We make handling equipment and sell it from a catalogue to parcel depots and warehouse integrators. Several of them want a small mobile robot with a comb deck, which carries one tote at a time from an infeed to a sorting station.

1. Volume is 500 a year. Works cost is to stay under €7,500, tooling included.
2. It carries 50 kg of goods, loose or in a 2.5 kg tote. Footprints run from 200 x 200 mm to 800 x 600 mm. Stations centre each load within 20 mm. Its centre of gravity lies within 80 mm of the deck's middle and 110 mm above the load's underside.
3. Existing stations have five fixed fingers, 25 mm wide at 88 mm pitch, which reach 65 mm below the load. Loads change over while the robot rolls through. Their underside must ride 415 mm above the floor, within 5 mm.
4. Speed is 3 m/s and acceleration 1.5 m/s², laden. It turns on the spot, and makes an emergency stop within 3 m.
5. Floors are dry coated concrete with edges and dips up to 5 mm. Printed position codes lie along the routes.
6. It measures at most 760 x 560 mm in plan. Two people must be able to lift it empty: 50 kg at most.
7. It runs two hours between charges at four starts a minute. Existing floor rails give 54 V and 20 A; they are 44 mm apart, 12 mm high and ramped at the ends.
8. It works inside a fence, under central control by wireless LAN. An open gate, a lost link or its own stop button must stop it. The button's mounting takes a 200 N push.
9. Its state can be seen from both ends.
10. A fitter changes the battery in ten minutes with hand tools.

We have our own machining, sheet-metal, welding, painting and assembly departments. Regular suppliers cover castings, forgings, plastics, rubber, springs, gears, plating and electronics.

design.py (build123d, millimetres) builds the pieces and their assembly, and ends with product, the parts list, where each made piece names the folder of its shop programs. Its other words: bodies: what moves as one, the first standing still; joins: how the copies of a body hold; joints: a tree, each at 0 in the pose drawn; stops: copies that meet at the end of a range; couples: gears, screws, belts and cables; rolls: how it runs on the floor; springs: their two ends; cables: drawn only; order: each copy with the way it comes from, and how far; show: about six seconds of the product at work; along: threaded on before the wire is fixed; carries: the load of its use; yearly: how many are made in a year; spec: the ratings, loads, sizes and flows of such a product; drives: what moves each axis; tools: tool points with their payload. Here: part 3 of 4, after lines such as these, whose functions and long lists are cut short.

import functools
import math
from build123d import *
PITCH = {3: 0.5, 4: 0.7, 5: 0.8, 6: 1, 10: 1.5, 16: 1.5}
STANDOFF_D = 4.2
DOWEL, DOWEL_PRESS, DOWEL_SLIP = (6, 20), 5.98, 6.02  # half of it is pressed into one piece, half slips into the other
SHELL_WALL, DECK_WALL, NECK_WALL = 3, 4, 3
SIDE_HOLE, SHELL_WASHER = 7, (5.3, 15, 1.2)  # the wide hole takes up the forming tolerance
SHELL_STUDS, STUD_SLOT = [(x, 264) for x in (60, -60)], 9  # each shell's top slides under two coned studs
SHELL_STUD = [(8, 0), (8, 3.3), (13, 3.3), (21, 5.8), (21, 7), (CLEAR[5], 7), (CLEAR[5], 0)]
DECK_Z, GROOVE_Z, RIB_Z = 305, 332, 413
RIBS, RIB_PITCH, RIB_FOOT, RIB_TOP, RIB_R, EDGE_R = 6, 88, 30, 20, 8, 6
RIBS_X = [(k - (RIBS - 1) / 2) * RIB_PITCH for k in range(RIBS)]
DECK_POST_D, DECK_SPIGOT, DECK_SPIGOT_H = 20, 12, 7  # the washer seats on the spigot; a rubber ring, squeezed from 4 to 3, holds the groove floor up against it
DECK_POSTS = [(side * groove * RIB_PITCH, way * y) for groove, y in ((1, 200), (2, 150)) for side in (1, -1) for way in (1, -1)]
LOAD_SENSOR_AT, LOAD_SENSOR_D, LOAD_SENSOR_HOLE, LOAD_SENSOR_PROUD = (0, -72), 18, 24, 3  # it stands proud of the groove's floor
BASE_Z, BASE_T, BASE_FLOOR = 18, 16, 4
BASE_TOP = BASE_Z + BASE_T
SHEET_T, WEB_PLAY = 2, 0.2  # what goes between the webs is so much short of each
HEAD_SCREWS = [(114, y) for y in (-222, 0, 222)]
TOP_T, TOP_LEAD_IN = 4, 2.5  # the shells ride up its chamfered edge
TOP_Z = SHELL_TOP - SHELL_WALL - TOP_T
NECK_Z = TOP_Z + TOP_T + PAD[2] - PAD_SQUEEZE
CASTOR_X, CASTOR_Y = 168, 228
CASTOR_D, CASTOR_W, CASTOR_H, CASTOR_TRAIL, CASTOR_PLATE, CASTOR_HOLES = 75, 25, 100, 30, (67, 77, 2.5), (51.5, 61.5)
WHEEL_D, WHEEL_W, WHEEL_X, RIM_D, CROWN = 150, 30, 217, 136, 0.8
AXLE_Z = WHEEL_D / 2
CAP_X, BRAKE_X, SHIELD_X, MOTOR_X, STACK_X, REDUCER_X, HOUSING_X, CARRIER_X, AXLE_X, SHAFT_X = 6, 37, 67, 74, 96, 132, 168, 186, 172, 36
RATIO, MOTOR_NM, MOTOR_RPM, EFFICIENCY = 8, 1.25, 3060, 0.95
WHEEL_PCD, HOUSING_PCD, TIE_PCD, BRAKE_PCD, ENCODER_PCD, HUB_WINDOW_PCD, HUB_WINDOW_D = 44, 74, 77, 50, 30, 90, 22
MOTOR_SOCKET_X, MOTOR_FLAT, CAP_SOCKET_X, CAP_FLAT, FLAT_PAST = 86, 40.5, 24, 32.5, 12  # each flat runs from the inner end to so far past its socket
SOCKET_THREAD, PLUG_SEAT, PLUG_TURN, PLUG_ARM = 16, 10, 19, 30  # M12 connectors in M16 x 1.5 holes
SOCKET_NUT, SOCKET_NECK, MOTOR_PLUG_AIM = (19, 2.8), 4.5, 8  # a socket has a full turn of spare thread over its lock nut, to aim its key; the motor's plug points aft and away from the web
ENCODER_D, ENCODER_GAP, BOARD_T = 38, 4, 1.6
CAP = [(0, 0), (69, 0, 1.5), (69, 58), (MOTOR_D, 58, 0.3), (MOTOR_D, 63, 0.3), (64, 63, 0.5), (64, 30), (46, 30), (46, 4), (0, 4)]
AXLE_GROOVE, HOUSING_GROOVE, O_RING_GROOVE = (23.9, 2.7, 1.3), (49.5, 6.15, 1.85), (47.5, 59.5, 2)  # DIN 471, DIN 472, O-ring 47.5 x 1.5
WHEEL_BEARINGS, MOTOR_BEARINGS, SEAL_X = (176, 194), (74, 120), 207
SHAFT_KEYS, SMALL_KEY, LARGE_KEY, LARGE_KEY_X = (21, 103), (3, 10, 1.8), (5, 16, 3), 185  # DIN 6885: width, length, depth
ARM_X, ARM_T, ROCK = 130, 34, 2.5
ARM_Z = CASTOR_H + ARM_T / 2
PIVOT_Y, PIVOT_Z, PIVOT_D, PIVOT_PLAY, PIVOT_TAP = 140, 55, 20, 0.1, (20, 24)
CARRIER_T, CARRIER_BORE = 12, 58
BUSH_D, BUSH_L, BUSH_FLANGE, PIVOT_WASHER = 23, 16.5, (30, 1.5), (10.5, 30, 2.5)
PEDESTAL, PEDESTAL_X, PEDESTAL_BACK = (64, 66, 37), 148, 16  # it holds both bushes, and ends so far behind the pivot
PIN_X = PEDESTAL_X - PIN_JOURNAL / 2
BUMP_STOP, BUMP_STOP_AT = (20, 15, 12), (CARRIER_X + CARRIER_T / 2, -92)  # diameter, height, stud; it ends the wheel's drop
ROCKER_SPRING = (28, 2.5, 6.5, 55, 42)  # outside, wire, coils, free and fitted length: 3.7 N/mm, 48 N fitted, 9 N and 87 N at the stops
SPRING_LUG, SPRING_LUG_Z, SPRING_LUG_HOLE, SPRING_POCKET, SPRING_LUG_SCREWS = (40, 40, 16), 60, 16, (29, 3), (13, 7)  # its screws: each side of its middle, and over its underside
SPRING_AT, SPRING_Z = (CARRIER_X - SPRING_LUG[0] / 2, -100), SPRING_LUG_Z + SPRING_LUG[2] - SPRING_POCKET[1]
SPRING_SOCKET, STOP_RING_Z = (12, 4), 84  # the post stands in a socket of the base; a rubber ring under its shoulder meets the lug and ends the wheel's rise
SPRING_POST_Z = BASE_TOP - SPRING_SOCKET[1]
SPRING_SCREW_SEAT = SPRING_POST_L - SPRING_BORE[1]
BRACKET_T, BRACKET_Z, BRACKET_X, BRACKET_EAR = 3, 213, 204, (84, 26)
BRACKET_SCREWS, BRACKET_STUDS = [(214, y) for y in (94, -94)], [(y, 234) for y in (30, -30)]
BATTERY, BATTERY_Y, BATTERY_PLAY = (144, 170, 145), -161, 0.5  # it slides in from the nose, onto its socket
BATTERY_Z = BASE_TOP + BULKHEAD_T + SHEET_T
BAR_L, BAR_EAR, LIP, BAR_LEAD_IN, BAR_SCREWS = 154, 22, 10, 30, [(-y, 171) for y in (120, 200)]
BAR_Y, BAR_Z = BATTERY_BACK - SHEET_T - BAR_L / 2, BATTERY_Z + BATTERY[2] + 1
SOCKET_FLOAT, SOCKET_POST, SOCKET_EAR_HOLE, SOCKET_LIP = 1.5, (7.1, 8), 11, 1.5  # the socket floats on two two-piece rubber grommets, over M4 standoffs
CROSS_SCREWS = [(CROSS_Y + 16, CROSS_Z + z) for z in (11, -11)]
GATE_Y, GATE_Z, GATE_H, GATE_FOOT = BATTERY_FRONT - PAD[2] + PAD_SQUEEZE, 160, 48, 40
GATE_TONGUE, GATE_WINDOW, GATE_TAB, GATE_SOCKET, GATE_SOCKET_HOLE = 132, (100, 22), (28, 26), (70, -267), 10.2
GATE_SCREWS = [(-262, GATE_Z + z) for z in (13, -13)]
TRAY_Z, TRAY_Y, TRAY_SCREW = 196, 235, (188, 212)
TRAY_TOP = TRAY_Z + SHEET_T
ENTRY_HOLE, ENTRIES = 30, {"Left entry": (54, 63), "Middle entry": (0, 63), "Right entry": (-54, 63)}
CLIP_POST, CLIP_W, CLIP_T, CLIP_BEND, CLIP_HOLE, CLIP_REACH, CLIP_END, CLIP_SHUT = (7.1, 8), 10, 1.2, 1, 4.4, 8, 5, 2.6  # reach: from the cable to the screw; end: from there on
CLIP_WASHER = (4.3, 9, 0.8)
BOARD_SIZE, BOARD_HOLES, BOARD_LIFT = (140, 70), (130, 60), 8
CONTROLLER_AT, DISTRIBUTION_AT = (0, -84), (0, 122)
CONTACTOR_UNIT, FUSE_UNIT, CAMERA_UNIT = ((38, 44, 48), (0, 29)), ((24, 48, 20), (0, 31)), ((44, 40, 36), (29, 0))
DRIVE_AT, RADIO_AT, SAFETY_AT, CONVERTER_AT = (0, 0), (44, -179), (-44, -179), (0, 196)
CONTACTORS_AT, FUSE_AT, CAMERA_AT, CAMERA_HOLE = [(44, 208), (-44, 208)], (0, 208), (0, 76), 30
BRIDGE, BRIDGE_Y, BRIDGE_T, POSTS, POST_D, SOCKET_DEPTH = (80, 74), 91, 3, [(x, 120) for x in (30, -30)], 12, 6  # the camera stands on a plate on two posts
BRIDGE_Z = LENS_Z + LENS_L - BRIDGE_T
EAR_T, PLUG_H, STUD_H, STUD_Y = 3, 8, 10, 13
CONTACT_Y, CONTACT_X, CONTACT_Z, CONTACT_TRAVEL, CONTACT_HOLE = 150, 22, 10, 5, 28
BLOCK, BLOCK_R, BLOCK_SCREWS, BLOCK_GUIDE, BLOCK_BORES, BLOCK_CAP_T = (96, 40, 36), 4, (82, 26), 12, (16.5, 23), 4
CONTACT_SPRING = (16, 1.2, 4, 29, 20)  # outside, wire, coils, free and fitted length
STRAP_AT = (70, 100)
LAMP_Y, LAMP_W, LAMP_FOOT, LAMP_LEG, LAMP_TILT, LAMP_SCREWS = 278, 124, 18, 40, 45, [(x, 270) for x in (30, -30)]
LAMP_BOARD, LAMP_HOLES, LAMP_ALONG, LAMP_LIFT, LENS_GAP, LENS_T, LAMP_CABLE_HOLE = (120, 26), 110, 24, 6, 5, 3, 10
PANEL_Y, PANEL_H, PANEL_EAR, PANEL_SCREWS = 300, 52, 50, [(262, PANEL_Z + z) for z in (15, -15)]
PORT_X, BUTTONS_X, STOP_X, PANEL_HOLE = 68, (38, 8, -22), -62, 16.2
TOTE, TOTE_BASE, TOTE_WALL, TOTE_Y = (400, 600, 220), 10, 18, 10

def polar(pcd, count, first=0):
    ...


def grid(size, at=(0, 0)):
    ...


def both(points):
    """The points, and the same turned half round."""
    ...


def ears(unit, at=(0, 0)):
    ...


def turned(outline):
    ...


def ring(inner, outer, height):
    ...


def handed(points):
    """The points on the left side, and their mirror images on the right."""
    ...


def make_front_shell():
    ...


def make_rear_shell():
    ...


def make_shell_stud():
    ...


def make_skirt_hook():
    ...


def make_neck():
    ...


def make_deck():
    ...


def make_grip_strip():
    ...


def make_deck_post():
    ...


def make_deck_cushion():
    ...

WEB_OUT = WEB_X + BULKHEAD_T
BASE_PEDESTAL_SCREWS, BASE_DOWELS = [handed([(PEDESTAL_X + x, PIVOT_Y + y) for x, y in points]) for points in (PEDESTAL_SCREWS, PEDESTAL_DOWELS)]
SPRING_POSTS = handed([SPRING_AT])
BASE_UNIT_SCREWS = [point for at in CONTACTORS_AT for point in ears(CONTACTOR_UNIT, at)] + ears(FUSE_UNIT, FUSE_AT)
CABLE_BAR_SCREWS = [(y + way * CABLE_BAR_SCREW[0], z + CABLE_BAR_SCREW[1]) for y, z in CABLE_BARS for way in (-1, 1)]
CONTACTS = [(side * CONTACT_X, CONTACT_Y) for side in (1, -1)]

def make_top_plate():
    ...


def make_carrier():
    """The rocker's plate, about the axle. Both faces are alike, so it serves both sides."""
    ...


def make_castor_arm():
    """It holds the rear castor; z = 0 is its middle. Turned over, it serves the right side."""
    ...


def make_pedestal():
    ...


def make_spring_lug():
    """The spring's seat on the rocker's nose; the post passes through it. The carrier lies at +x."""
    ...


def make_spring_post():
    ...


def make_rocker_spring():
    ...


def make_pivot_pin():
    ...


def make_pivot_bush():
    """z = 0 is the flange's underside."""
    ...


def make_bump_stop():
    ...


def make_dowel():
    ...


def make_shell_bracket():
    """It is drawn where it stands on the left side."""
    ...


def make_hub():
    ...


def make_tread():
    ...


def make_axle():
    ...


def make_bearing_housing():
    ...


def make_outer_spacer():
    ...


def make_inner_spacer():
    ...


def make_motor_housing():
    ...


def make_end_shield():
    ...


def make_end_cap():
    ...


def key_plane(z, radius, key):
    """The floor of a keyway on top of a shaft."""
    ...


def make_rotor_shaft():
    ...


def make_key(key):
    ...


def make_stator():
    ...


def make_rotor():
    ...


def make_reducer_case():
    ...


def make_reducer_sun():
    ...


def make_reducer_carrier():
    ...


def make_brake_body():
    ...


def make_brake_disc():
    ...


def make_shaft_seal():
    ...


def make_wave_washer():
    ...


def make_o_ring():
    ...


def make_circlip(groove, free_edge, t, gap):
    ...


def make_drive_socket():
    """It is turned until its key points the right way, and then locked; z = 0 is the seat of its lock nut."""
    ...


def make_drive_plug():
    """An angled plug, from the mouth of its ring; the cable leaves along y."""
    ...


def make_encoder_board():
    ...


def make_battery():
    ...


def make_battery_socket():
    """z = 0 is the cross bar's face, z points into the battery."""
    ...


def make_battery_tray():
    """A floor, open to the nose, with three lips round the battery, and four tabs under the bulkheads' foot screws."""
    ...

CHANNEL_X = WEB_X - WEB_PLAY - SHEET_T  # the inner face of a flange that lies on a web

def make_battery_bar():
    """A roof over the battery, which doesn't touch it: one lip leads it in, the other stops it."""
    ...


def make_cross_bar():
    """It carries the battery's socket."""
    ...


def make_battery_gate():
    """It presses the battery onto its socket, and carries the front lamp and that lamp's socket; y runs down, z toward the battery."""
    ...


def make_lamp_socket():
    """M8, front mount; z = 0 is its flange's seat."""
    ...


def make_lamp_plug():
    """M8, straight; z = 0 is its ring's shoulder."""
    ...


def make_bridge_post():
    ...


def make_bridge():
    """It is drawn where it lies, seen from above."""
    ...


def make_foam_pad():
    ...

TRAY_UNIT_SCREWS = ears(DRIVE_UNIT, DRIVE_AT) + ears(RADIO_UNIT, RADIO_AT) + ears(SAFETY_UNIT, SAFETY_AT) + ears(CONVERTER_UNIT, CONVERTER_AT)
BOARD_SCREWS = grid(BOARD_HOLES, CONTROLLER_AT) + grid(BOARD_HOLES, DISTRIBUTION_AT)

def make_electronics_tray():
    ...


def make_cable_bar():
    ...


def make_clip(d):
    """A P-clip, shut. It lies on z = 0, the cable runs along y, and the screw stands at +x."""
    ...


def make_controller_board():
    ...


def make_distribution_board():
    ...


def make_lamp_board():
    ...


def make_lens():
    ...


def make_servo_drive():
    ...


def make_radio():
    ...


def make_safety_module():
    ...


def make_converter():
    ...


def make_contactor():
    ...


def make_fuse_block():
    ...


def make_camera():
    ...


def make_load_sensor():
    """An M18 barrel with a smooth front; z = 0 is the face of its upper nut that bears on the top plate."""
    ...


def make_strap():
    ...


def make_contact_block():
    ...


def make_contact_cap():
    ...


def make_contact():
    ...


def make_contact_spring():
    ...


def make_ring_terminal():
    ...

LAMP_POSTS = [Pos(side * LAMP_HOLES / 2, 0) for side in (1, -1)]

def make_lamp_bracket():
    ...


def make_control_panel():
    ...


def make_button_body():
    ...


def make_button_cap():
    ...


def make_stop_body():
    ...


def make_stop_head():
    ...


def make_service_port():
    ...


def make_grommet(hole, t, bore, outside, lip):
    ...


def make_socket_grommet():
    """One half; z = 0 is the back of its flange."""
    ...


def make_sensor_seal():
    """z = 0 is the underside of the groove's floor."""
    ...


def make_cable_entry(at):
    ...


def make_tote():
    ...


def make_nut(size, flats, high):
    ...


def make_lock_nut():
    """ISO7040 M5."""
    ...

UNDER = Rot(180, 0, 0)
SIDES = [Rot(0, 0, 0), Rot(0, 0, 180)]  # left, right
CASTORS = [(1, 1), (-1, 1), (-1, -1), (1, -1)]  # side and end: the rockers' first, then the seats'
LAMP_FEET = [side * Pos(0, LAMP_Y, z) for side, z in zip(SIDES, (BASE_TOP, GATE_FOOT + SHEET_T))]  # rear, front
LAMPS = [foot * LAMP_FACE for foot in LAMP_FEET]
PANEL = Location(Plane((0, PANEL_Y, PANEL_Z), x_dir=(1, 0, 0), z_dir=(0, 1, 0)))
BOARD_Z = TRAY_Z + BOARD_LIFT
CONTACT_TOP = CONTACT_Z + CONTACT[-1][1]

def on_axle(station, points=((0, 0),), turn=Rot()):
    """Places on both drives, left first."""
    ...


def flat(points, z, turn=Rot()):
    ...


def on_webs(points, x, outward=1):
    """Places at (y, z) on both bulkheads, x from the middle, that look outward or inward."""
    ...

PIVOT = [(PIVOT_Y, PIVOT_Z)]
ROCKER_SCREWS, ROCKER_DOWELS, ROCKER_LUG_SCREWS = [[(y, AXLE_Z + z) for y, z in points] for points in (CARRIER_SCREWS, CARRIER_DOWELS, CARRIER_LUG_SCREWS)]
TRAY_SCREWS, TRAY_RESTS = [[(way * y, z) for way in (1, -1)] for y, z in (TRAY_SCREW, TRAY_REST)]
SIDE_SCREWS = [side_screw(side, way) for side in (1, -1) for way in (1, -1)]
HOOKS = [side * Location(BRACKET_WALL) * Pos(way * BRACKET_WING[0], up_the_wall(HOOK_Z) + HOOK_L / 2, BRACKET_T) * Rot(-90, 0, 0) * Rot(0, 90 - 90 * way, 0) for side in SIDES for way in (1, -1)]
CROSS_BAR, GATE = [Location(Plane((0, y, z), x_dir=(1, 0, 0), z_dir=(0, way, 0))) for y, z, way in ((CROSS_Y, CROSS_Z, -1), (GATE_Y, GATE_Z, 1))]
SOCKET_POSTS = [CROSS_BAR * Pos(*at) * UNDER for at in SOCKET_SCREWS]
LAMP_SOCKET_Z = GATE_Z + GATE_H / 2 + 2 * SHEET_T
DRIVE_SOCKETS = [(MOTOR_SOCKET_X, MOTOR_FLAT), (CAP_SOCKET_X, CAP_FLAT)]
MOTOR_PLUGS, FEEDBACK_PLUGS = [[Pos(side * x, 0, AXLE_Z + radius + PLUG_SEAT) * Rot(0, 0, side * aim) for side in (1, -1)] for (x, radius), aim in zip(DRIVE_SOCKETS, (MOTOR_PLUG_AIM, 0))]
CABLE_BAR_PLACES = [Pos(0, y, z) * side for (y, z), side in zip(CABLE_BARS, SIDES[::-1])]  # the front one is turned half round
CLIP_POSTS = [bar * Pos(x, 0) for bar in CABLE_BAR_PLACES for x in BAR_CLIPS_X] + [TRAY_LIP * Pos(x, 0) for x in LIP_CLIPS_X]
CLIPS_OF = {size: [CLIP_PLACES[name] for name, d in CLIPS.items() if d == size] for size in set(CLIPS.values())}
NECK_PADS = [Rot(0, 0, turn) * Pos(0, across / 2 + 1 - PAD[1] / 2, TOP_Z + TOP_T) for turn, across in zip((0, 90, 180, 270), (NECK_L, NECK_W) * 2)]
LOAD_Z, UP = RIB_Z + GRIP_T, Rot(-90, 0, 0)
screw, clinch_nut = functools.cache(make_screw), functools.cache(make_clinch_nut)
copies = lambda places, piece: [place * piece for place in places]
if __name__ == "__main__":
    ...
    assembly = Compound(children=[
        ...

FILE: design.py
        *copies(flat(BASE_DOWELS, BASE_TOP - DOWEL[1] / 2), make_dowel()),  # Pedestal dowel
        *copies(flat(handed([(PEDESTAL_X, PIVOT_Y)]), BASE_TOP), make_pedestal()),  # Pedestal
        *copies(flat(BASE_PEDESTAL_SCREWS, BASE_TOP + PEDESTAL[2]), screw("ISO4762", 6, 50)),  # Pedestal screw
        *copies(on_webs(PIVOT, PEDESTAL_X - PEDESTAL[0] / 2, -1) + on_webs(PIVOT, PEDESTAL_X + PEDESTAL[0] / 2), make_pivot_bush()),  # Pivot bush
        *copies(on_webs(PIVOT, PIN_X), make_pivot_pin()),  # Pivot pin
        *copies(on_webs(PIVOT, PIN_X, -1) + on_webs(PIVOT, CARRIER_X + CARRIER_T), ring(*PIVOT_WASHER)),  # Pivot washer
        *copies(on_webs(PIVOT, PIN_X - PIVOT_WASHER[2], -1) + on_webs(PIVOT, CARRIER_X + CARRIER_T + PIVOT_WASHER[2]), screw("ISO7380", 10, 20)),  # Pivot screw
        *copies(flat(handed([BUMP_STOP_AT]), BASE_TOP), make_bump_stop()),  # Bump stop
        *copies([Pos(*at, SPRING_LUG_Z) * side for at, side in zip(SPRING_POSTS, SIDES)], make_spring_lug()),  # Spring lug
        *copies(on_webs(ROCKER_LUG_SCREWS, CARRIER_X + CARRIER_T), screw("ISO4762", 6, 25)),  # Lug screw
        *copies(flat(SPRING_POSTS, SPRING_Z), make_rocker_spring()),  # Rocker spring
        *copies(flat(SPRING_POSTS, SPRING_POST_Z), make_spring_post()),  # Spring post
        *copies(flat(SPRING_POSTS, STOP_RING_Z), make_deck_cushion()),  # Stop ring
        *copies(flat(SPRING_POSTS, SPRING_POST_Z + SPRING_SCREW_SEAT), screw("ISO4762", 6, 80)),  # Spring screw
        *copies([Location((0, 0, ARM_Z), (0, turn, 0)) for turn in (0, 180)], make_castor_arm()),  # Castor arm
        *copies(on_webs(ROCKER_DOWELS, CARRIER_X - DOWEL[1] / 2), make_dowel()),  # Arm dowel
        *copies([on_axle(x)[0] for x in (CARRIER_X, -CARRIER_X - CARRIER_T)], make_carrier()),  # Carrier
        *copies(on_webs(ROCKER_SCREWS, CARRIER_X + CARRIER_T), screw("ISO4762", 6, 25)),  # Arm screw
        *copies(SIDES, make_shell_bracket()),  # Shell bracket
        *copies([place * Pos(0, 0, -SHELL_WALL - BRACKET_T) * UNDER for place in SIDE_SCREWS], clinch_nut(5)),  # Bracket nut
        *copies(flat(handed(BRACKET_SCREWS), BASE_TOP + BRACKET_T), screw("ISO4762", 6, 16)),  # Bracket screw
        *copies(on_webs(BRACKET_STUDS, WEB_OUT + BRACKET_T), make_lock_nut()),  # Stud nut
        *copies(on_axle(HOUSING_X), make_bearing_housing()),  # Bearing housing
        *copies(on_axle(CARRIER_X + CARRIER_T, polar(HOUSING_PCD, 4, 45)), screw("ISO4762", 6, 40)),  # Housing screw
        *copies([place for x in WHEEL_BEARINGS for place in on_axle(x)], ring(32.1, 47, 12)),  # Wheel bearing outer
        *copies([place for x in WHEEL_BEARINGS for place in on_axle(x)], ring(25, 32, 12)),  # Wheel bearing inner
        *copies(on_axle(WHEEL_BEARINGS[0] + 12), make_outer_spacer()),  # Outer spacer
        *copies(on_axle(WHEEL_BEARINGS[0] + 12), make_inner_spacer()),  # Inner spacer
        *copies(on_axle(WHEEL_BEARINGS[0] - 1.75), make_circlip(HOUSING_GROOVE[0], 41, 1.75, 7.3)),  # Bore circlip
        *copies(on_axle(WHEEL_BEARINGS[0] - 1.2), make_circlip(AXLE_GROOVE[0], 29.9, 1.2, 4.2)),  # Axle circlip
        *copies(on_axle(SEAL_X), make_shaft_seal()),  # Shaft seal
        *copies(on_axle(AXLE_X), make_axle()),  # Axle
        *copies(on_axle(WHEEL_X - WHEEL_W / 2), make_hub()),  # Hub
        *copies(on_axle(WHEEL_X - WHEEL_W / 2), make_tread()),  # Tread
        *copies(on_axle(WHEEL_X + WHEEL_W / 2, polar(WHEEL_PCD, 6)), screw("ISO7380", 6, 16)),  # Wheel screw
        *copies(on_axle(REDUCER_X), make_reducer_case()),  # Reducer case
        *copies(on_axle(REDUCER_X), make_reducer_sun()),  # Reducer sun
        *copies(on_axle(REDUCER_X), make_reducer_carrier()),  # Reducer carrier
        *copies(on_axle(LARGE_KEY_X, turn=Location(key_plane(0, 7, LARGE_KEY))), make_key(LARGE_KEY)),  # Axle key
        *copies(on_axle(MOTOR_X), make_motor_housing()),  # Motor housing
        *copies(on_axle(MOTOR_X + O_RING_GROOVE[1] + O_RING_GROOVE[2] / 2), make_o_ring()),  # O-ring
        *copies(on_axle(STACK_X), make_stator()),  # Stator
        *copies(on_axle(STACK_X), make_rotor()),  # Rotor
        *copies(on_axle(SHAFT_X), make_rotor_shaft()),  # Rotor shaft
        *copies([place for z in SHAFT_KEYS for place in on_axle(SHAFT_X, turn=Location(key_plane(z, 5, SMALL_KEY)))], make_key(SMALL_KEY)),  # Shaft key
        *copies(on_axle(SHAFT_X), turned([(0, 0), (6, 0, 0.2), (6, 3, 0.2), (0, 3)])),  # Encoder magnet
        *copies([place for x in MOTOR_BEARINGS for place in on_axle(x)], ring(17.2, 28, 8)),  # Motor bearing outer
        *copies([place for x in MOTOR_BEARINGS for place in on_axle(x)], ring(12, 17.1, 8)),  # Motor bearing inner
        *copies(on_axle(MOTOR_BEARINGS[0] - 1), make_wave_washer()),  # Wave washer
        *copies(on_axle(SHIELD_X), make_end_shield()),  # End shield
        *copies(on_axle(BRAKE_X), make_brake_body()),  # Brake body
        *copies(on_axle(BRAKE_X), make_brake_disc()),  # Brake disc
        *copies(on_axle(BRAKE_X + 3.2, polar(BRAKE_PCD, 3, 30), UNDER), screw("ISO4762", 3, 35)),  # Brake screw
        *copies(on_axle(BRAKE_X - ENCODER_GAP, polar(ENCODER_PCD, 2)), ring(3.2, 6, ENCODER_GAP)),  # Encoder spacer
        *copies(on_axle(BRAKE_X - ENCODER_GAP - BOARD_T), make_encoder_board()),  # Encoder board
        *copies(on_axle(BRAKE_X - ENCODER_GAP - BOARD_T, polar(ENCODER_PCD, 2), UNDER), screw("ISO4762", 3, 10)),  # Encoder screw
        *copies(on_axle(CAP_X), make_end_cap()),  # End cap
        *copies(on_axle(CAP_X + CAP[2][1], polar(TIE_PCD, 4, 45), UNDER), screw("ISO4762", 4, 80)),  # Tie screw
        *copies(on_axle(MOTOR_SOCKET_X, [(0, MOTOR_FLAT)], UP), make_drive_socket()),  # Motor socket
        *copies(on_axle(CAP_SOCKET_X, [(0, CAP_FLAT)], UP), make_drive_socket()),  # Feedback socket

        *copies([place for x, radius in DRIVE_SOCKETS for place in on_axle(x, [(0, radius)], UP)], make_nut(SOCKET_THREAD, *SOCKET_NUT)),  # Socket nut
        *copies(MOTOR_PLUGS, make_drive_plug()),  # Motor plug
        *copies(FEEDBACK_PLUGS, make_drive_plug()),  # Feedback plug
        Pos(0, CONTACT_Y, BASE_TOP) * make_contact_block(),  # Contact block-1
        Pos(0, CONTACT_Y, BASE_TOP + BLOCK[2]) * make_contact_cap(),  # Contact cap-1
        *copies(flat(grid(BLOCK_SCREWS, (0, CONTACT_Y)), BASE_TOP + BLOCK[2] + BLOCK_CAP_T), screw("ISO4762", 4, 50)),  # Block screw
        *copies(flat(CONTACTS, CONTACT_Z), make_contact()),  # Charging contact
        *copies(flat(CONTACTS, BASE_TOP + BLOCK[2] - CONTACT_SPRING[4]), make_contact_spring()),  # Contact spring
        *copies([Pos(*at, CONTACT_TOP) * side * Pos(5, 0) for at, side in zip(CONTACTS, SIDES)], make_ring_terminal()),  # Ring terminal
        *copies(flat(CONTACTS, CONTACT_TOP + 1), screw("ISO7380", 5, 10)),  # Terminal screw
        *copies(flat(CONTACTORS_AT, BASE_TOP), make_contactor()),  # Contactor
        Pos(*FUSE_AT, BASE_TOP) * make_fuse_block(),  # Fuse block-1
        *copies(flat(POSTS, BASE_TOP - SOCKET_DEPTH), make_bridge_post()),  # Bridge post
        *copies(flat(POSTS, BASE_Z + 0.08, UNDER), screw("ISO10642", 6, 20)),  # Sunk screw
        Pos(0, 0, BRIDGE_Z) * make_bridge(),  # Bridge plate-1
        *copies(flat(POSTS, BRIDGE_Z + BRIDGE_T), screw("ISO4762", 6, 12)),  # Bridge screw
        Pos(*CAMERA_AT, BRIDGE_Z + BRIDGE_T) * make_camera(),  # Camera-1
        *copies(flat(ears(CAMERA_UNIT, CAMERA_AT), BRIDGE_Z, UNDER), clinch_nut(4)),  # Camera nut
        *copies(flat(ears(CAMERA_UNIT, CAMERA_AT), BRIDGE_Z + BRIDGE_T + EAR_T), screw("ISO4762", 4, 10)),  # Camera screw
        *copies(flat(BASE_UNIT_SCREWS, BASE_TOP + EAR_T), screw("ISO4762", 4, 12)),  # Base unit screw
        Pos(*STRAP_AT, BASE_Z) * make_strap(),  # Discharge strap-1
        Pos(*STRAP_AT, BASE_Z - 1.5) * UNDER * screw("ISO7380", 4, 10),  # Strap screw-1
        Pos(0, BATTERY_Y, BATTERY_Z - SHEET_T) * make_battery_tray(),  # Battery tray-1
        Pos(0, BATTERY_Y, BATTERY_Z) * make_battery(),  # Battery-1
        Pos(0, BAR_Y, BAR_Z) * make_battery_bar(),  # Battery bar-1
        GATE * Pos(0, 0, -SHEET_T) * make_battery_gate(),  # Battery gate-1
        GATE * make_foam_pad(),  # Battery pad-1
        *copies(on_webs(GATE_SCREWS, CHANNEL_X, -1), clinch_nut(5)),  # Gate nut
        *copies(on_webs(GATE_SCREWS, WEB_OUT), screw("ISO7380", 5, 10)),  # Front cross screw
        CROSS_BAR * Pos(0, 0, -SHEET_T) * make_cross_bar(),  # Cross bar-1
        *copies(on_webs(CROSS_SCREWS, CHANNEL_X, -1), clinch_nut(5)),  # Cross nut
        *copies(on_webs(CROSS_SCREWS, WEB_OUT), screw("ISO7380", 5, 10)),  # Rear cross screw
        CROSS_BAR * make_battery_socket(),  # Battery socket-1
        *copies(SOCKET_POSTS, ring(4, *SOCKET_POST)),  # Socket standoff
        *copies([post * end for end in (Pos(0, 0, SHEET_T), Pos(0, 0, SOCKET_POST[1]) * UNDER) for post in SOCKET_POSTS], make_socket_grommet()),  # Socket grommet
        *copies([post * Pos(0, 0, SOCKET_POST[1]) for post in SOCKET_POSTS], ring(4.3, 12, 1)),  # Socket washer
        *copies([post * Pos(0, 0, SOCKET_POST[1] + 1) for post in SOCKET_POSTS], screw("ISO4762", 4, 8)),  # Socket screw
        *copies(on_webs(BAR_SCREWS, CHANNEL_X, -1), clinch_nut(5)),  # Bar nut
        *copies(on_webs(BAR_SCREWS, WEB_OUT), screw("ISO7380", 5, 10)),  # Bar screw
        *copies(CABLE_BAR_PLACES, make_cable_bar()),  # Cable bar
        *copies(on_webs(CABLE_BAR_SCREWS, CHANNEL_X, -1), clinch_nut(5)),  # Cable bar nut
        *copies(on_webs(CABLE_BAR_SCREWS, WEB_OUT), screw("ISO7380", 5, 10)),  # Cable bar screw
        *copies(CLIP_POSTS, ring(4, *CLIP_POST)),  # Clip standoff
        *copies(CLIPS_OF[3], make_clip(3)),  # Small clip
        *copies(CLIPS_OF[5], make_clip(5)),  # Middle clip
        *copies(CLIPS_OF[7], make_clip(7)),  # Large clip
        *copies([post * Pos(0, 0, CLIP_POST[1] + CLIP_SHUT) for post in CLIP_POSTS], ring(*CLIP_WASHER)),  # Clip washer
        *copies([post * Pos(0, 0, CLIP_POST[1] + CLIP_SHUT + CLIP_WASHER[2]) for post in CLIP_POSTS], screw("ISO7380", 4, 10)),  # Clip screw
        Pos(0, 0, TRAY_Z) * make_electronics_tray(),  # Electronics tray-1
        *copies(on_webs(TRAY_SCREWS, CHANNEL_X, -1), clinch_nut(5)),  # Tray nut
        *copies(on_webs(TRAY_SCREWS, WEB_OUT), screw("ISO7380", 5, 10)),  # Tray screw
        Pos(*ENTRIES["Left entry"], TRAY_Z) * make_cable_entry(ENTRIES["Left entry"]),  # Left entry-1
        Pos(*ENTRIES["Middle entry"], TRAY_Z) * make_cable_entry(ENTRIES["Middle entry"]),  # Middle entry-1
        Pos(*ENTRIES["Right entry"], TRAY_Z) * make_cable_entry(ENTRIES["Right entry"]),  # Right entry-1
        *copies(flat(TRAY_UNIT_SCREWS, TRAY_Z, UNDER), clinch_nut(4)),  # Unit nut
        *copies(flat(TRAY_UNIT_SCREWS, TRAY_TOP + EAR_T), screw("ISO4762", 4, 8)),  # Tray unit screw
        Pos(*DRIVE_AT, TRAY_TOP) * make_servo_drive(),  # Servo drive-1
        Pos(*RADIO_AT, TRAY_TOP) * make_radio(),  # Radio-1
        Pos(*SAFETY_AT, TRAY_TOP) * make_safety_module(),  # Safety module-1
        Pos(*CONVERTER_AT, TRAY_TOP) * make_converter(),  # Converter-1
        *copies(flat(BOARD_SCREWS, TRAY_Z), ring(3, STANDOFF_D, BOARD_LIFT)),  # Board standoff
        Pos(*CONTROLLER_AT, BOARD_Z) * make_controller_board(),  # Controller board-1
        Pos(*DISTRIBUTION_AT, BOARD_Z) * make_distribution_board(),  # Distribution board-1
        *copies(flat(BOARD_SCREWS, BOARD_Z + BOARD_T), screw("ISO4762", 3, 8)),  # Board screw
        *copies(LAMP_FEET, make_lamp_bracket()),  # Lamp bracket
        *copies(flat(LAMP_SCREWS, BASE_TOP + SHEET_T), screw("ISO4762", 4, 12)),  # Lamp bracket screw
        *copies(flat(both(LAMP_SCREWS)[2:], GATE_FOOT, UNDER), clinch_nut(4)),  # Gate lamp nut
        *copies(flat(both(LAMP_SCREWS)[2:], GATE_FOOT + 2 * SHEET_T), screw("ISO4762", 4, 8)),  # Gate lamp screw
        Pos(*GATE_SOCKET, LAMP_SOCKET_Z) * make_lamp_socket(),  # Lamp socket-1
        Pos(*GATE_SOCKET, LAMP_SOCKET_Z - SHEET_T) * UNDER * make_nut(10, 12, 2.5),  # Lamp socket nut-1
        Pos(*GATE_SOCKET, LAMP_SOCKET_Z + 3) * make_lamp_plug(),  # Lamp plug-1
        *copies([lamp * post * Pos(0, 0, -SHEET_T) for lamp in LAMPS for post in LAMP_POSTS], ring(3, STANDOFF_D, LAMP_LIFT)),  # Lamp standoff
        *copies([lamp * Pos(0, 0, -SHEET_T) for lamp in LAMPS], make_grommet(LAMP_CABLE_HOLE, SHEET_T, 4, 13, 1.6)),  # Lamp grommet
        *copies([lamp * Pos(0, 0, LAMP_LIFT - SHEET_T) for lamp in LAMPS], make_lamp_board()),  # Lamp board
        *copies([lamp * post * Pos(0, 0, LAMP_LIFT - SHEET_T + BOARD_T) for lamp in LAMPS for post in LAMP_POSTS], ring(3.2, 6, LENS_GAP)),  # Lens spacer
        *copies([lamp * Pos(0, 0, LAMP_LIFT - SHEET_T + BOARD_T + LENS_GAP) for lamp in LAMPS], make_lens()),  # Lens
        *copies([lamp * post * Pos(0, 0, LAMP_LIFT - SHEET_T + BOARD_T + LENS_GAP + LENS_T) for lamp in LAMPS for post in LAMP_POSTS], screw("ISO7380", 3, 16)),  # Lens screw
        PANEL * Pos(0, 0, -SHEET_T) * make_control_panel(),  # Control panel-1
        *copies(on_webs(PANEL_SCREWS, CHANNEL_X, -1), clinch_nut(5)),  # Panel clinch nut
        *copies(on_webs(PANEL_SCREWS, WEB_OUT), screw("ISO7380", 5, 10)),  # Panel screw
        *copies([PANEL * Pos(x, 0) for x in BUTTONS_X], make_button_body()),  # Button body
        PANEL * Pos(BUTTONS_X[0], 0) * make_button_cap(),  # Start button-1
        *copies([PANEL * Pos(x, 0) for x in BUTTONS_X[1:]], make_button_cap()),  # Pale button
        PANEL * Pos(STOP_X, 0) * make_stop_body(),  # Stop body-1
        PANEL * Pos(STOP_X, 0) * make_stop_head(),  # Stop head-1
        PANEL * Pos(PORT_X, 0) * make_service_port(),  # Service port-1
        *copies([PANEL * Pos(x, 0, -SHEET_T) * UNDER for x in (PORT_X, *BUTTONS_X, STOP_X)], make_nut(16, 19, 3)),  # Panel nut
        Pos(0, 0, TOP_Z) * make_top_plate(),  # Top plate-1
        *copies(flat(both(HEAD_SCREWS), TOP_Z + TOP_T), screw("ISO4762", 6, 12)),  # Top plate screw
        *copies(flat(both(SHELL_STUDS), TOP_Z, UNDER), clinch_nut(5)),  # Top nut
        *copies(flat(both(SHELL_STUDS), TOP_Z + TOP_T), make_shell_stud()),  # Shell stud
        *copies(flat(both(SHELL_STUDS), TOP_Z + TOP_T + SHELL_STUD[-2][1]), screw("ISO7380", 5, 16)),  # Stud screw
        *copies(NECK_PADS, make_foam_pad()),  # Neck pad
        *copies(flat(DECK_POSTS, TOP_Z + TOP_T), make_deck_post()),  # Deck post
        *copies(flat(DECK_POSTS, TOP_Z, UNDER), screw("ISO7380", 6, 16)),  # Post screw
        *copies(flat(DECK_POSTS, GROOVE_Z - DECK_SPIGOT_H), make_deck_cushion()),  # Deck cushion
        Pos(*LOAD_SENSOR_AT, TOP_Z + TOP_T) * make_load_sensor(),  # Load sensor-1
        Pos(*LOAD_SENSOR_AT, TOP_Z) * UNDER * make_nut(LOAD_SENSOR_D, 24, 4),  # Sensor nut-1
        Pos(*LOAD_SENSOR_AT, GROOVE_Z - DECK_WALL) * make_sensor_seal(),  # Sensor seal-1
        Pos() * make_front_shell(),  # Front shell-1
        Pos() * make_rear_shell(),  # Rear shell-1
        *copies(HOOKS, make_skirt_hook()),  # Skirt hook
        *copies(SIDE_SCREWS, ring(*SHELL_WASHER)),  # Side washer
        *copies([place * Pos(0, 0, SHELL_WASHER[2]) for place in SIDE_SCREWS], screw("ISO7380", 5, 12)),  # Side screw
        Pos(0, 0, NECK_Z) * make_neck(),  # Neck-1
        Pos(0, 0, DECK_Z) * make_deck(),  # Comb deck-1
        *copies(flat(DECK_POSTS, GROOVE_Z), ring(6.4, 18, 1.6)),  # Deck washer
        *copies(flat(DECK_POSTS, GROOVE_Z + 1.6), screw("ISO7380", 6, 12)),  # Deck screw
        *copies([Pos(x, 0, RIB_Z) for x in RIBS_X], make_grip_strip()),  # Grip strip
        Pos(0, TOTE_Y, LOAD_Z) * make_tote(),  # Tote-1
    ])


# ---- The product
X, Y, Z = Vector(1, 0, 0), Vector(0, 1, 0), Vector(0, 0, 1)
HANDS = [("left", 1, 1), ("right", 2, -1)]  # name, number of its copies, side
BUTTONS = [("start", "Start button-1"), ("brake release", "Pale button-1"), ("reset", "Pale button-2")]


def some(piece, numbers):
    """Names of copies: the first so many, or those of the given numbers."""
    return [f"{piece}-{n}" for n in (range(1, numbers + 1) if isinstance(numbers, int) else numbers)]


def lot(piece, count, k):
    """The k-th lot of so many copies."""
    return some(piece, range((k - 1) * count + 1, k * count + 1))


def made(name, material, finish, **more):
    return {name: {"folder": name.lower().replace(" ", "_"), "material": material, "finish": finish, **more}}


def bought(names, what, material=None, finish=None, grams=None, **more):
    facts = {"bought": what, "material": material, "finish": finish, "grams": grams, **more}
    return {name: {key: value for key, value in facts.items() if value is not None} for name in names.split(", ")}


def threads(male, d, points, start, end, pitch=None):
    return [{"male": male, "d": d, "pitch": pitch or PITCH[d], "from": [x, y, start], "to": [x, y, end]} for x, y in points]


MIDDLE = [(0, 0)]
MILLED, SHEET = "aluminium 6061-T6", "aluminium 5052-H32"
CASTOR = "plate castor for driverless vehicles with damped swivel and sealed precision bearings, polyurethane wheel 75 x 25, four M6 holes, 75 kg, 40 kg at 12 km/h"
MOTOR = "frameless servo motor 70 x 18, bore 40, 48 V 400 W, 1.25 N m at 3060 rpm and 9.6 A, with thermistor and flying leads"
REDUCER = "planetary reducer 8:1, frame 86, 30 N m, backlash 12 arcmin, greased for life"
BRAKE = "spring-applied brake with reduced spring set, 0.8 N m, 24 V 8 W, bore 10, 58 x 30, flange"
BUTTON = "panel push button 16 mm, momentary, flush, two NO contacts 3 A, lit 24 V"
STOP = "latching emergency stop switch with yellow collar, 16 mm hole, 30 mm head, two NC contacts 24 V 3 A"
PIECES = {
    **made("Front shell", "ABS", "#3b3c44 plastic"), **made("Rear shell", "ABS", "#3b3c44 plastic"), **made("Neck", "ABS", "black plastic"),
    **made("Comb deck", "HDPE", "#26262b plastic"), **made("Grip strip", "rubber EPDM", "black rubber"), **made("Deck post", MILLED, "aluminium"),
    **made("Base plate", MILLED, "black anodised aluminium"), **made("Bulkhead", SHEET, "aluminium"), **made("Top plate", SHEET, "aluminium"),
    **made("Antenna seat", "structural steel S355", "zinc steel"), **made("Plain seat", "structural steel S355", "zinc steel"),
    **made("Carrier", MILLED, "aluminium"), **made("Castor arm", MILLED, "aluminium"), **made("Pedestal", MILLED, "aluminium"), **made("Pivot pin", "steel C45", "ground steel"),
    **made("Spring lug", MILLED, "aluminium"), **made("Spring post", MILLED, "aluminium"), **made("Rocker spring", "spring steel", "zinc steel"),
    **made("Stop ring", "rubber NBR", "black rubber", folder="deck_cushion"), **made("Cable bar", SHEET, "aluminium"),
    **made("Shell bracket", SHEET, "black anodised aluminium"), **made("Shell stud", MILLED, "black anodised aluminium"), **made("Skirt hook", "ABS", "black plastic"),
    **made("Bridge plate", SHEET, "aluminium"), **made("Bridge post", MILLED, "aluminium"), **made("Deck cushion", "rubber NBR", "black rubber"),
    **made("Hub", MILLED, "aluminium"), **made("Tread", "TPU", "#b59a78 plastic"), **made("Axle", "steel C45", "ground steel"), **made("Bearing housing", MILLED, "aluminium"),
    **made("Outer spacer", "stainless steel 303", "stainless steel"), **made("Inner spacer", "stainless steel 303", "stainless steel"),
    **made("Motor housing", MILLED, "aluminium"), **made("End shield", MILLED, "aluminium"), **made("End cap", MILLED, "aluminium"), **made("Rotor shaft", "stainless steel 303", "stainless steel"),
    **made("Contact block", "acetal (POM)", "black plastic"), **made("Contact cap", "acetal (POM)", "black plastic"),
    **made("Charging contact", "copper", "silver"), **made("Contact spring", "stainless steel 304", "stainless steel"),
    **made("Battery tray", SHEET, "aluminium"), **made("Battery bar", SHEET, "aluminium"), **made("Cross bar", SHEET, "aluminium"), **made("Battery gate", SHEET, "aluminium"),
    **made("Battery pad", "foam", "black foam"), **made("Neck pad", "foam", "black foam", folder="battery_pad"),
    **made("Electronics tray", SHEET, "aluminium"), **made("Lamp bracket", SHEET, "black anodised aluminium"), **made("Control panel", SHEET, "black anodised aluminium"), **made("Lens", "acrylic", "clear"),
    **made("Controller board", "FR4", "green"), **made("Distribution board", "FR4", "green"), **made("Lamp board", "FR4", "white"), **made("Encoder board", "FR4", "green"),
    **bought("Rear foot screw, Front foot screw, Seat foot screw, Bracket screw", "ISO4762 M6x16"), **bought("Seat web screw, Top plate screw, Bridge screw", "ISO4762 M6x12"), **bought("Housing screw", "ISO4762 M6x40"),
    **bought("Arm screw, Lug screw", "ISO4762 M6x25"), **bought("Pedestal screw", "ISO4762 M6x50"), **bought("Spring screw", "ISO4762 M6x80"),
    **bought("Pivot screw", "ISO7380 M10x20"), **bought("Arm dowel, Pedestal dowel", "ISO2338 6x20"),
    **bought("Base unit screw, Lamp bracket screw", "ISO4762 M4x12"), **bought("Web unit screw, Camera screw", "ISO4762 M4x10"), **bought("Tray unit screw, Socket screw, Gate lamp screw", "ISO4762 M4x8"),
    **bought("Block screw", "ISO4762 M4x50"), **bought("Tie screw", "ISO4762 M4x80"),
    **bought("Board screw", "ISO4762 M3x8"), **bought("Encoder screw", "ISO4762 M3x10"), **bought("Brake screw", "ISO4762 M3x35"), **bought("Sunk screw", "ISO10642 M6x20"),
    **bought("Castor screw", "ISO7380 M6x12"), **bought("Wheel screw, Post screw", "ISO7380 M6x16"), **bought("Deck screw", "ISO7380 M6x12", finish="blackened steel"),
    **bought("Terminal screw, Bar screw, Front cross screw, Rear cross screw, Tray screw, Panel screw, Cable bar screw", "ISO7380 M5x10"),
    **bought("Strap screw, Clip screw", "ISO7380 M4x10"), **bought("Lens screw", "ISO7380 M3x16"), **bought("Clip washer", "ISO7089 M4"),
    **bought("Side screw", "ISO7380 M5x12", finish="blackened steel"), **bought("Stud screw", "ISO7380 M5x16", finish="blackened steel"),
    **bought("Web nut, Head nut, Seat nut", "CLINCH M6"), **bought("Bracket nut, Bar nut, Cross nut, Gate nut, Tray nut, Panel clinch nut, Top nut, Cable bar nut", "CLINCH M5"),
    **bought("Unit nut, Web unit nut, Camera nut, Gate lamp nut", "CLINCH M4"), **bought("Web stud", "STUD M5x15"), **bought("Stud nut", "ISO7040 M5"), **bought("Antenna nut", "ISO4032 M6"),
    **bought("Board standoff", "STANDOFF M3x8"), **bought("Lamp standoff", "STANDOFF M3x6"), **bought("Tray rest", "STANDOFF M3x12"), **bought("Socket standoff, Clip standoff", "STANDOFF M4x8"),
    **bought("Wheel bearing outer, Wheel bearing inner", "BEARING 6005"), **bought("Motor bearing outer, Motor bearing inner", "BEARING 6001"),
    **bought("O-ring", "ORING 47.5x1.5"), **bought("Encoder magnet", "encoder magnet 6 x 3, neodymium, magnetised across its diameter", "neodymium", "nickel", 0.6),
    **{name: facts for use, what in (("Motor", "M12 L, 5 pins, 63 V, 16 A"), ("Feedback", "M12 A, 12 pins, 30 V, 1.5 A")) for name, facts in {
        **bought(f"{use} socket", f"circular connector {what}, panel, screw-in M16 x 1.5, positionable, with leads", "nickel brass", "nickel", 19,
                 threads=threads(True, SOCKET_THREAD, MIDDLE, SOCKET_NECK, -5) + threads(True, 12, MIDDLE, PLUG_SEAT + 8, SOCKET_NECK + 4, 1)),
        **bought(f"{use} plug", f"moulded circular cable plug {what}, angled", "TPU", "black plastic", 15, threads=threads(False, 12, MIDDLE, 0, 8, 1))}.items()},
    **bought("Socket nut", "thin panel nut M16x1.5, hexagon 19, 2.8 thick, brass", "brass", "nickel", 3.09, threads=threads(False, SOCKET_THREAD, MIDDLE, 0, SOCKET_NUT[1])),
    **{name: facts for size, d, grams in (("Small", 3, 0.5), ("Middle", 5, 0.6), ("Large", 7, 0.7))
       for name, facts in bought(f"{size} clip", f"nylon P-clip {d} mm, 10 wide, M4, black", "pa6", "black plastic", grams, flexible=True).items()},
    **bought("Lamp socket", "circular connector M8 A, 4 pins, panel, front mount, 30 V, 3 A", "nickel brass", "nickel", 6.3, threads=threads(True, 10, MIDDLE, 0, -12, 0.75) + threads(False, 8, MIDDLE, 3, -4, 1)),
    **bought("Lamp socket nut", "panel nut M10 x 0.75, 12 across flats", "nickel brass", "nickel", 1, threads=threads(False, 10, MIDDLE, 0, 2.5, 0.75)),
    **bought("Lamp plug", "M8 cordset end, moulded on its lead, A-coded, 4 pins, straight, 30 V, 3 A", "pa66", "black plastic", 6, threads=threads(True, 8, MIDDLE, 0, -6.5, 1)),
    **bought("Pivot washer", "large or penny washer ISO7093 M10, 30 x 2.5, zinc steel", "mild steel", "zinc steel", 12.2),
    **bought("Socket washer", "large or penny washer ISO7093 M4, 12 x 1, zinc steel", "mild steel", "zinc steel", 0.8),
    **bought("Deck washer", "large or penny washer ISO7093 M6, 18 x 1.6, zinc steel", "mild steel", "blackened steel", 2.8),
    **bought("Side washer", "large or penny washer ISO7093 M5, 15 x 1.2, zinc steel", "mild steel", "blackened steel", 1.5),
    **bought("Encoder spacer", "round spacer M3 x 4, bore 3.2, outside 6, nylon", "pa6", "white nylon", 0.1),
    **bought("Lens spacer", "round spacer M3 x 5, bore 3.2, outside 6, nylon", "pa6", "white nylon", 0.1),
    **bought("Web grommet", "cable grommet, 20 mm hole in 3 mm sheet, bore 12, flanges 23", "rubber", "black rubber", 2.2, flexible=True),
    **bought("Lamp grommet", "cable grommet, 10 mm hole in 2 mm sheet, bore 4, flanges 13", "rubber", "black rubber", 0.6, flexible=True),
    **{name: facts for entry, cables in zip(ENTRIES, ("6.5, 5, 4 and 3", "5, 5 and 4", "6.5, 5 and 3"))
       for name, facts in bought(entry, f"split cable grommet with strain relief, 30 mm hole in 2 mm sheet, for cables of {cables}", "rubber", "black rubber", 6.5, flexible=True).items()},
    **bought("Wire saddle", "push-in wire saddle, 4.8 mm hole in 3 mm sheet, inside 25 x 18, nylon", "pa6", "white nylon", 0.9),
    **bought("Sensor seal", "push-in sealing grommet, 24 mm hole in 4 mm sheet, bore 17.2, flange 30", "rubber EPDM", "black rubber", 3.3, flexible=True),
    **bought("Socket grommet", "half of a two-piece anti-vibration grommet, 11 mm hole in 3 mm sheet, bore 7.1, flange 14", "rubber", "black rubber", 0.3),
    **bought("Pivot bush", "flanged composite bush 20 x 23 x 16.5, flange 30", "mild steel strip with sintered bronze and PTFE lining", "tin-plated steel", 15.82),
    **bought("Bump stop", "rubber stop buffer 20 x 15, one stud M6 x 12", "rubber NR", "black rubber", 12, threads=threads(True, 6, MIDDLE, 0, -BUMP_STOP[2])),
    **bought("Shaft seal", "rotary shaft seal 32 x 42 x 7, type A, nbr", "rubber", "black rubber", 9),
    **bought("Bore circlip", "bore circlip DIN 472 47 x 1.75, groove 49.5 x 1.85", "spring steel", "blackened spring steel", 6.5, flexible=True),
    **bought("Axle circlip", "shaft circlip DIN 471 25 x 1.2, groove 23.9 x 1.3", "spring steel", "blackened spring steel", 1.8, flexible=True),
    **bought("Wave washer", "wave spring washer for bearing 6001, 27.6 x 23 x 0.3, 40 N", "spring steel", "bright steel", 0.4, flexible=True),
    **bought("Shaft key", "parallel key DIN6885 A 3 x 3 x 10, steel C45", "steel C45", "bright steel", 0.7),
    **bought("Axle key", "parallel key DIN6885 A 5 x 5 x 16, steel C45", "steel C45", "bright steel", 2.9),
    **bought("Castor plate", CASTOR, "zinc steel", "zinc steel", 153), **bought("Castor fork", CASTOR, "zinc steel", "zinc steel", 194), **bought("Castor wheel", CASTOR, "rubber", "grey", 87),
    **bought("Stator", MOTOR, "laminated silicon steel", "copper", 273), **bought("Rotor", MOTOR, "steel ring with neodymium magnets", "nickel", 112),
    **bought("Reducer case", REDUCER, "steel", "blackened steel", 700, threads=threads(False, 4, polar(TIE_PCD, 4, 45), 0, 15) + threads(False, 6, polar(HOUSING_PCD, 4, 45), 36, 23)),
    **bought("Reducer sun", REDUCER, "hardened steel", "ground steel", 50), **bought("Reducer carrier", REDUCER, "hardened steel", "ground steel", 260),
    **bought("Brake body", BRAKE, "mild steel S235", "zinc steel", 370, threads=threads(False, 3, polar(ENCODER_PCD, 2), 0, 7)), **bought("Brake disc", BRAKE, "steel hub, disc with linings", "black linings", 35),
    **bought("Battery", "lithium iron phosphate battery 48 V 10 Ah, 15 cells, charged to 54 V, 40 A, with protection board, 60 A fuse, thermistor, precharge, on/off input, CAN, bow handle and drawer connector", "steel", "dark blue paint", 6500),
    **bought("Battery socket", "drawer connector socket for floating mount, two poles 75 A and four signal poles", "PBT-GF30", "black plastic", 45),
    **bought("Servo drive", "two-axis servo drive 48 V, 2 x 10 A, 25 A peak, soft start, brake chopper, STO and SS1 inputs, brake output with its own supply terminal, SPI and incremental feedback, CAN", "aluminium", "aluminium", 520),
    **bought("Brake resistor", "aluminium-housed brake resistor 5.6 ohm 100 W, 420 W for 18 s, with NC thermal switch 100 C, 24 V 1 A", "aluminium", "aluminium", 120),
    **bought("Blocking diode", "diode module 200 V 60 A on an insulated plate", "PA6-GF30", "black plastic", 80),
    **bought("Radio", "industrial wireless LAN client with CAN gateway, 24 V 4 W, two antenna ports, safe heartbeat and restart outputs", "aluminium", "grey paint", 220),
    **bought("Safety module", "configurable safety controller 24 V 3 W, ten safe inputs, test output, two instant and four timed safe outputs 2 A", "PC", "yellow plastic", 190),
    **bought("Converter", "DC-DC converter 48 V to 24 V, 5 A 120 W, current limited", "aluminium", "black anodised aluminium", 260),
    **bought("Contactor", "DC contactor 60 V 50 A with NC mirror contact, coil 24 V 3 W", "PA6-GF30", "black plastic", 190),
    **bought("Fuse block", "two-way fuse holder with fuses 40 A and 5 A, 58 V", "PA6-GF30", "black plastic", 45),
    **bought("Camera", "floor position camera 24 V 3 W with ring light, field 120 x 80 at 100 mm, 100 frames a second, CAN", "aluminium", "black anodised aluminium", 130),
    **bought("Load sensor", "diffuse photoelectric sensor M18, 24 V 0.5 W, PNP, IP67", "nickel brass", "black plastic", 60, threads=threads(True, LOAD_SENSOR_D, MIDDLE, 0, -16, 1)),
    **bought("Sensor nut", "thin sensor nut M18 x 1, 24 across flats", "nickel brass", "nickel", 8, threads=threads(False, LOAD_SENSOR_D, MIDDLE, 0, 4, 1)),
    **bought("Antenna", "rod antenna 2.4 and 5 GHz on an M6 stud, side lead", "ABS", "black plastic", 35, threads=threads(True, 6, MIDDLE, 0, -12)),
    **bought("Discharge strap", "static discharge strap 16 x 1.5, conductive rubber", "rubber", "black rubber", 2),
    **bought("Ring terminal", "tubular ring cable lug M5 for 6 mm2", "copper, tinned", "tin", 1.6),
    **bought("Button body", BUTTON, "stainless steel 304", "stainless steel", 13.7, threads=threads(True, 16, MIDDLE, 0, -15, 1)),
    **bought("Start button", BUTTON, "PC", "#21c45a plastic", 2.3), **bought("Pale button", BUTTON, "stainless steel 304", "stainless steel", 2.3),
    **bought("Stop body", STOP, "PA6", "yellow plastic", 18, threads=threads(True, 16, MIDDLE, 0, -10, 1)), **bought("Stop head", STOP, "PA6", "#d8281e plastic", 7),
    **bought("Service port", "M12 panel socket, 8 poles, M16 x 1 body, with cap", "nickel brass", "nickel", 24, threads=threads(True, 16, MIDDLE, 0, -10, 1)),
    **bought("Panel nut", "panel nut M16 x 1, 19 across flats", "nickel brass", "nickel", 2.4, threads=threads(False, 16, MIDDLE, 0, 3, 1)),
    **bought("Tote", "Euro tote 600 x 400 x 220", "PP", "#5f6ff0 plastic", 2500, prop=True),
}

BODIES, JOINTS, STOPS, SPRINGS, COUPLES, DRIVES = {"frame": ["Base plate-1"]}, [], [], [], [], []
JOINS = [[nut, sheet, "press"] for sheet, nuts in {
    **{f"Bulkhead-{k}": lot("Head nut", 3, k) + [copy for piece in ("Web nut", "Web stud", "Tray rest", "Web unit nut") for copy in lot(piece, 2, k)] for k in (1, 2)},
    "Antenna seat-1": lot("Seat nut", 4, 1), "Plain seat-1": lot("Seat nut", 4, 2), "Base plate-1": some("Pedestal dowel", 4), "Bridge plate-1": some("Camera nut", 2),
    **{f"Shell bracket-{k}": lot("Bracket nut", 2, k) for k in (1, 2)},
    **{f"Castor arm-{k}": lot("Arm dowel", 2, k) for k in (1, 2)}, **{f"Pedestal-{k}": some("Pivot bush", (k, k + 2)) for k in (1, 2)},
    **{f"Cable bar-{k}": lot("Cable bar nut", 2, k) + lot("Cable bar nut", 2, k + 2) + lot("Clip standoff", 4, k) for k in (1, 2)},
    "Battery bar-1": some("Bar nut", 4), "Battery gate-1": some("Gate nut", 4) + some("Gate lamp nut", 2), "Cross bar-1": some("Cross nut", 4) + some("Socket standoff", 2),
    **{f"Lamp bracket-{k}": lot("Lamp standoff", 2, k) for k in (1, 2)},
    "Electronics tray-1": some("Tray nut", 4) + some("Unit nut", 8) + some("Board standoff", 8) + lot("Clip standoff", 4, 3),
    "Control panel-1": some("Panel clinch nut", 4), "Top plate-1": some("Top nut", 4)}.items() for nut in nuts]
CABLE_ENTRIES = [f"{entry}-1" for entry in ENTRIES]
SHELL_HOOKS = {"Rear shell-1": some("Skirt hook", (1, 4)), "Front shell-1": some("Skirt hook", (2, 3))}
JOINS += [["Battery pad-1", "Battery gate-1", "glue"]] + [[hook, shell, "glue"] for shell, hooks in SHELL_HOOKS.items() for hook in hooks]
JOINS += [["Sensor seal-1", "Comb deck-1", "snap"], ["Sensor seal-1", "Load sensor-1", "press"]]
JOINS += [[pad, "Top plate-1", "glue"] for pad in some("Neck pad", 4)] + [[strip, "Comb deck-1", "snap"] for strip in some("Grip strip", RIBS)]
JOINS += [["Neck-1", pad, "rests"] for pad in some("Neck pad", 4)]  # the pads also press it up against the deck, and the posts pass through it
JOINS += [[f"Deck cushion-{k}", f"Deck post-{k}", "press"] for k in range(1, 9)]  # the rubber is stretched 5% over the spigot
JOINS += [[f"Stop ring-{k}", f"Spring post-{k}", "press"] for k in (1, 2)]  # and 4% over the shank
JOINS += [[copy, f"Bulkhead-{k}", "snap"] for k in (1, 2) for copy in [f"Web grommet-{k}"] + lot("Wire saddle", 2, k)]
JOINS += [[copy, "Electronics tray-1", "snap"] for copy in CABLE_ENTRIES] + [[f"Lamp grommet-{k}", f"Lamp bracket-{k}", "snap"] for k in (1, 2)]

# Every screw in the drives, wheels, suspension, castors and deck posts goes in with medium threadlocker; threads have no glue join here

for hand, k, side in HANDS:
    one, two = lambda *pieces: [f"{piece}-{k}" for piece in pieces], lambda *pieces: [f"{piece}-{n}" for piece in pieces for n in (k, k + 2)]
    drive, wheel, rotor, rock, hub = f"{hand} drive", f"{hand} wheel", f"{hand} rotor", f"{hand} suspension", [side * WHEEL_X, 0, AXLE_Z]
    BODIES[drive] = (one("Carrier", "Castor arm", "Castor plate", "Bearing housing", "Outer spacer", "Bore circlip", "Shaft seal", "Reducer case", "Motor housing", "O-ring", "Stator", "Wave washer", "End shield", "Brake body", "Encoder board", "End cap")
                     + one("Motor socket", "Feedback socket", "Motor plug", "Feedback plug", "Pivot pin", "Spring lug") + two("Wheel bearing outer", "Motor bearing outer", "Socket nut", "Pivot washer", "Pivot screw")
                     + [copy for piece, count in (("Arm dowel", 2), ("Arm screw", 4), ("Lug screw", 2), ("Castor screw", 4), ("Housing screw", 4), ("Tie screw", 4), ("Brake screw", 3), ("Encoder spacer", 2), ("Encoder screw", 2)) for copy in lot(piece, count, k)])
    BODIES[wheel] = one("Axle", "Hub", "Tread", "Inner spacer", "Axle circlip", "Reducer carrier", "Axle key") + two("Wheel bearing inner") + lot("Wheel screw", 6, k)
    BODIES[rotor] = one("Rotor shaft", "Rotor", "Encoder magnet", "Brake disc", "Reducer sun") + two("Motor bearing inner", "Shaft key")
    JOINS += [one("Stator", "Motor housing") + ["glue"], one("Rotor", "Rotor shaft") + ["glue"], one("Encoder magnet", "Rotor shaft") + ["glue"], one("Tread", "Hub") + ["overmould"], one("Shaft seal", "Bearing housing") + ["press"]]
    JOINS += [[copy, f"{seat}-{k}", "press"] for seat, pressed in (("Axle", two("Wheel bearing inner")), ("Rotor shaft", two("Motor bearing inner"))) for copy in pressed]
    JOINTS += [{"name": rock, "type": "hinge", "on": "frame", "moves": drive, "at": [side * PEDESTAL_X, PIVOT_Y, PIVOT_Z], "axis": X, "range": [-ROCK, ROCK], "holds_by": "load"},  # the floor moves it, by 8 mm of rise or dip
               {"name": wheel, "type": "hinge", "on": drive, "moves": wheel, "at": hub, "axis": X},
               {"name": rotor, "type": "hinge", "on": drive, "moves": rotor, "at": [side * STACK_X, 0, AXLE_Z], "axis": X}]
    STOPS += [{"joint": rock, "at": ROCK, "between": one("Carrier", "Bump stop")}, {"joint": rock, "at": -ROCK, "between": one("Spring lug", "Stop ring")}]
    SPRINGS.append({"copy": f"Rocker spring-{k}", "from": [drive, [*SPRING_POSTS[k - 1], SPRING_Z]], "to": ["frame", [*SPRING_POSTS[k - 1], SPRING_Z + ROCKER_SPRING[4]]]})
    COUPLES.append({"follows": rotor, "drive": wheel, "ratio": RATIO, "between": one("Reducer sun", "Reducer carrier"), "unit": True})
    DRIVES.append({"joint": wheel, "by": one("Stator", "Rotor"), "rated": MOTOR_NM * RATIO * EFFICIENCY, "peak": 15, "speed": MOTOR_RPM / RATIO * 6, "brake": True})

    contact, at, seat = f"{hand} contact", CONTACTS[k - 1], BASE_TOP + BLOCK[2]
    BODIES[contact] = one("Charging contact", "Ring terminal", "Terminal screw")
    JOINTS.append({"name": contact, "type": "slide", "on": "frame", "moves": contact, "at": [*at, CONTACT_Z], "axis": Z, "range": [0, CONTACT_TRAVEL]})
    STOPS += [{"joint": contact, "at": 0, "between": [f"Charging contact-{k}", "Contact block-1"]}, {"joint": contact, "at": CONTACT_TRAVEL, "between": [f"Charging contact-{k}", "Contact cap-1"]}]
    SPRINGS.append({"copy": f"Contact spring-{k}", "from": [contact, [*at, seat - CONTACT_SPRING[4]]], "to": ["frame", [*at, seat]]})

for k, ((side, way), on) in enumerate(zip(CASTORS, ("left drive", "right drive", "frame", "frame")), 1):
    fork, wheel, x, y = f"castor {k} swivel", f"castor {k} wheel", side * CASTOR_X, way * CASTOR_Y
    BODIES[fork], BODIES[wheel] = [f"Castor fork-{k}"], [f"Castor wheel-{k}"]
    JOINTS += [{"name": fork, "type": "hinge", "on": on, "moves": fork, "at": [x, y, CASTOR_H], "axis": Z},
               {"name": wheel, "type": "hinge", "on": fork, "moves": wheel, "at": [x, y + CASTOR_TRAIL, CASTOR_D / 2], "axis": X}]
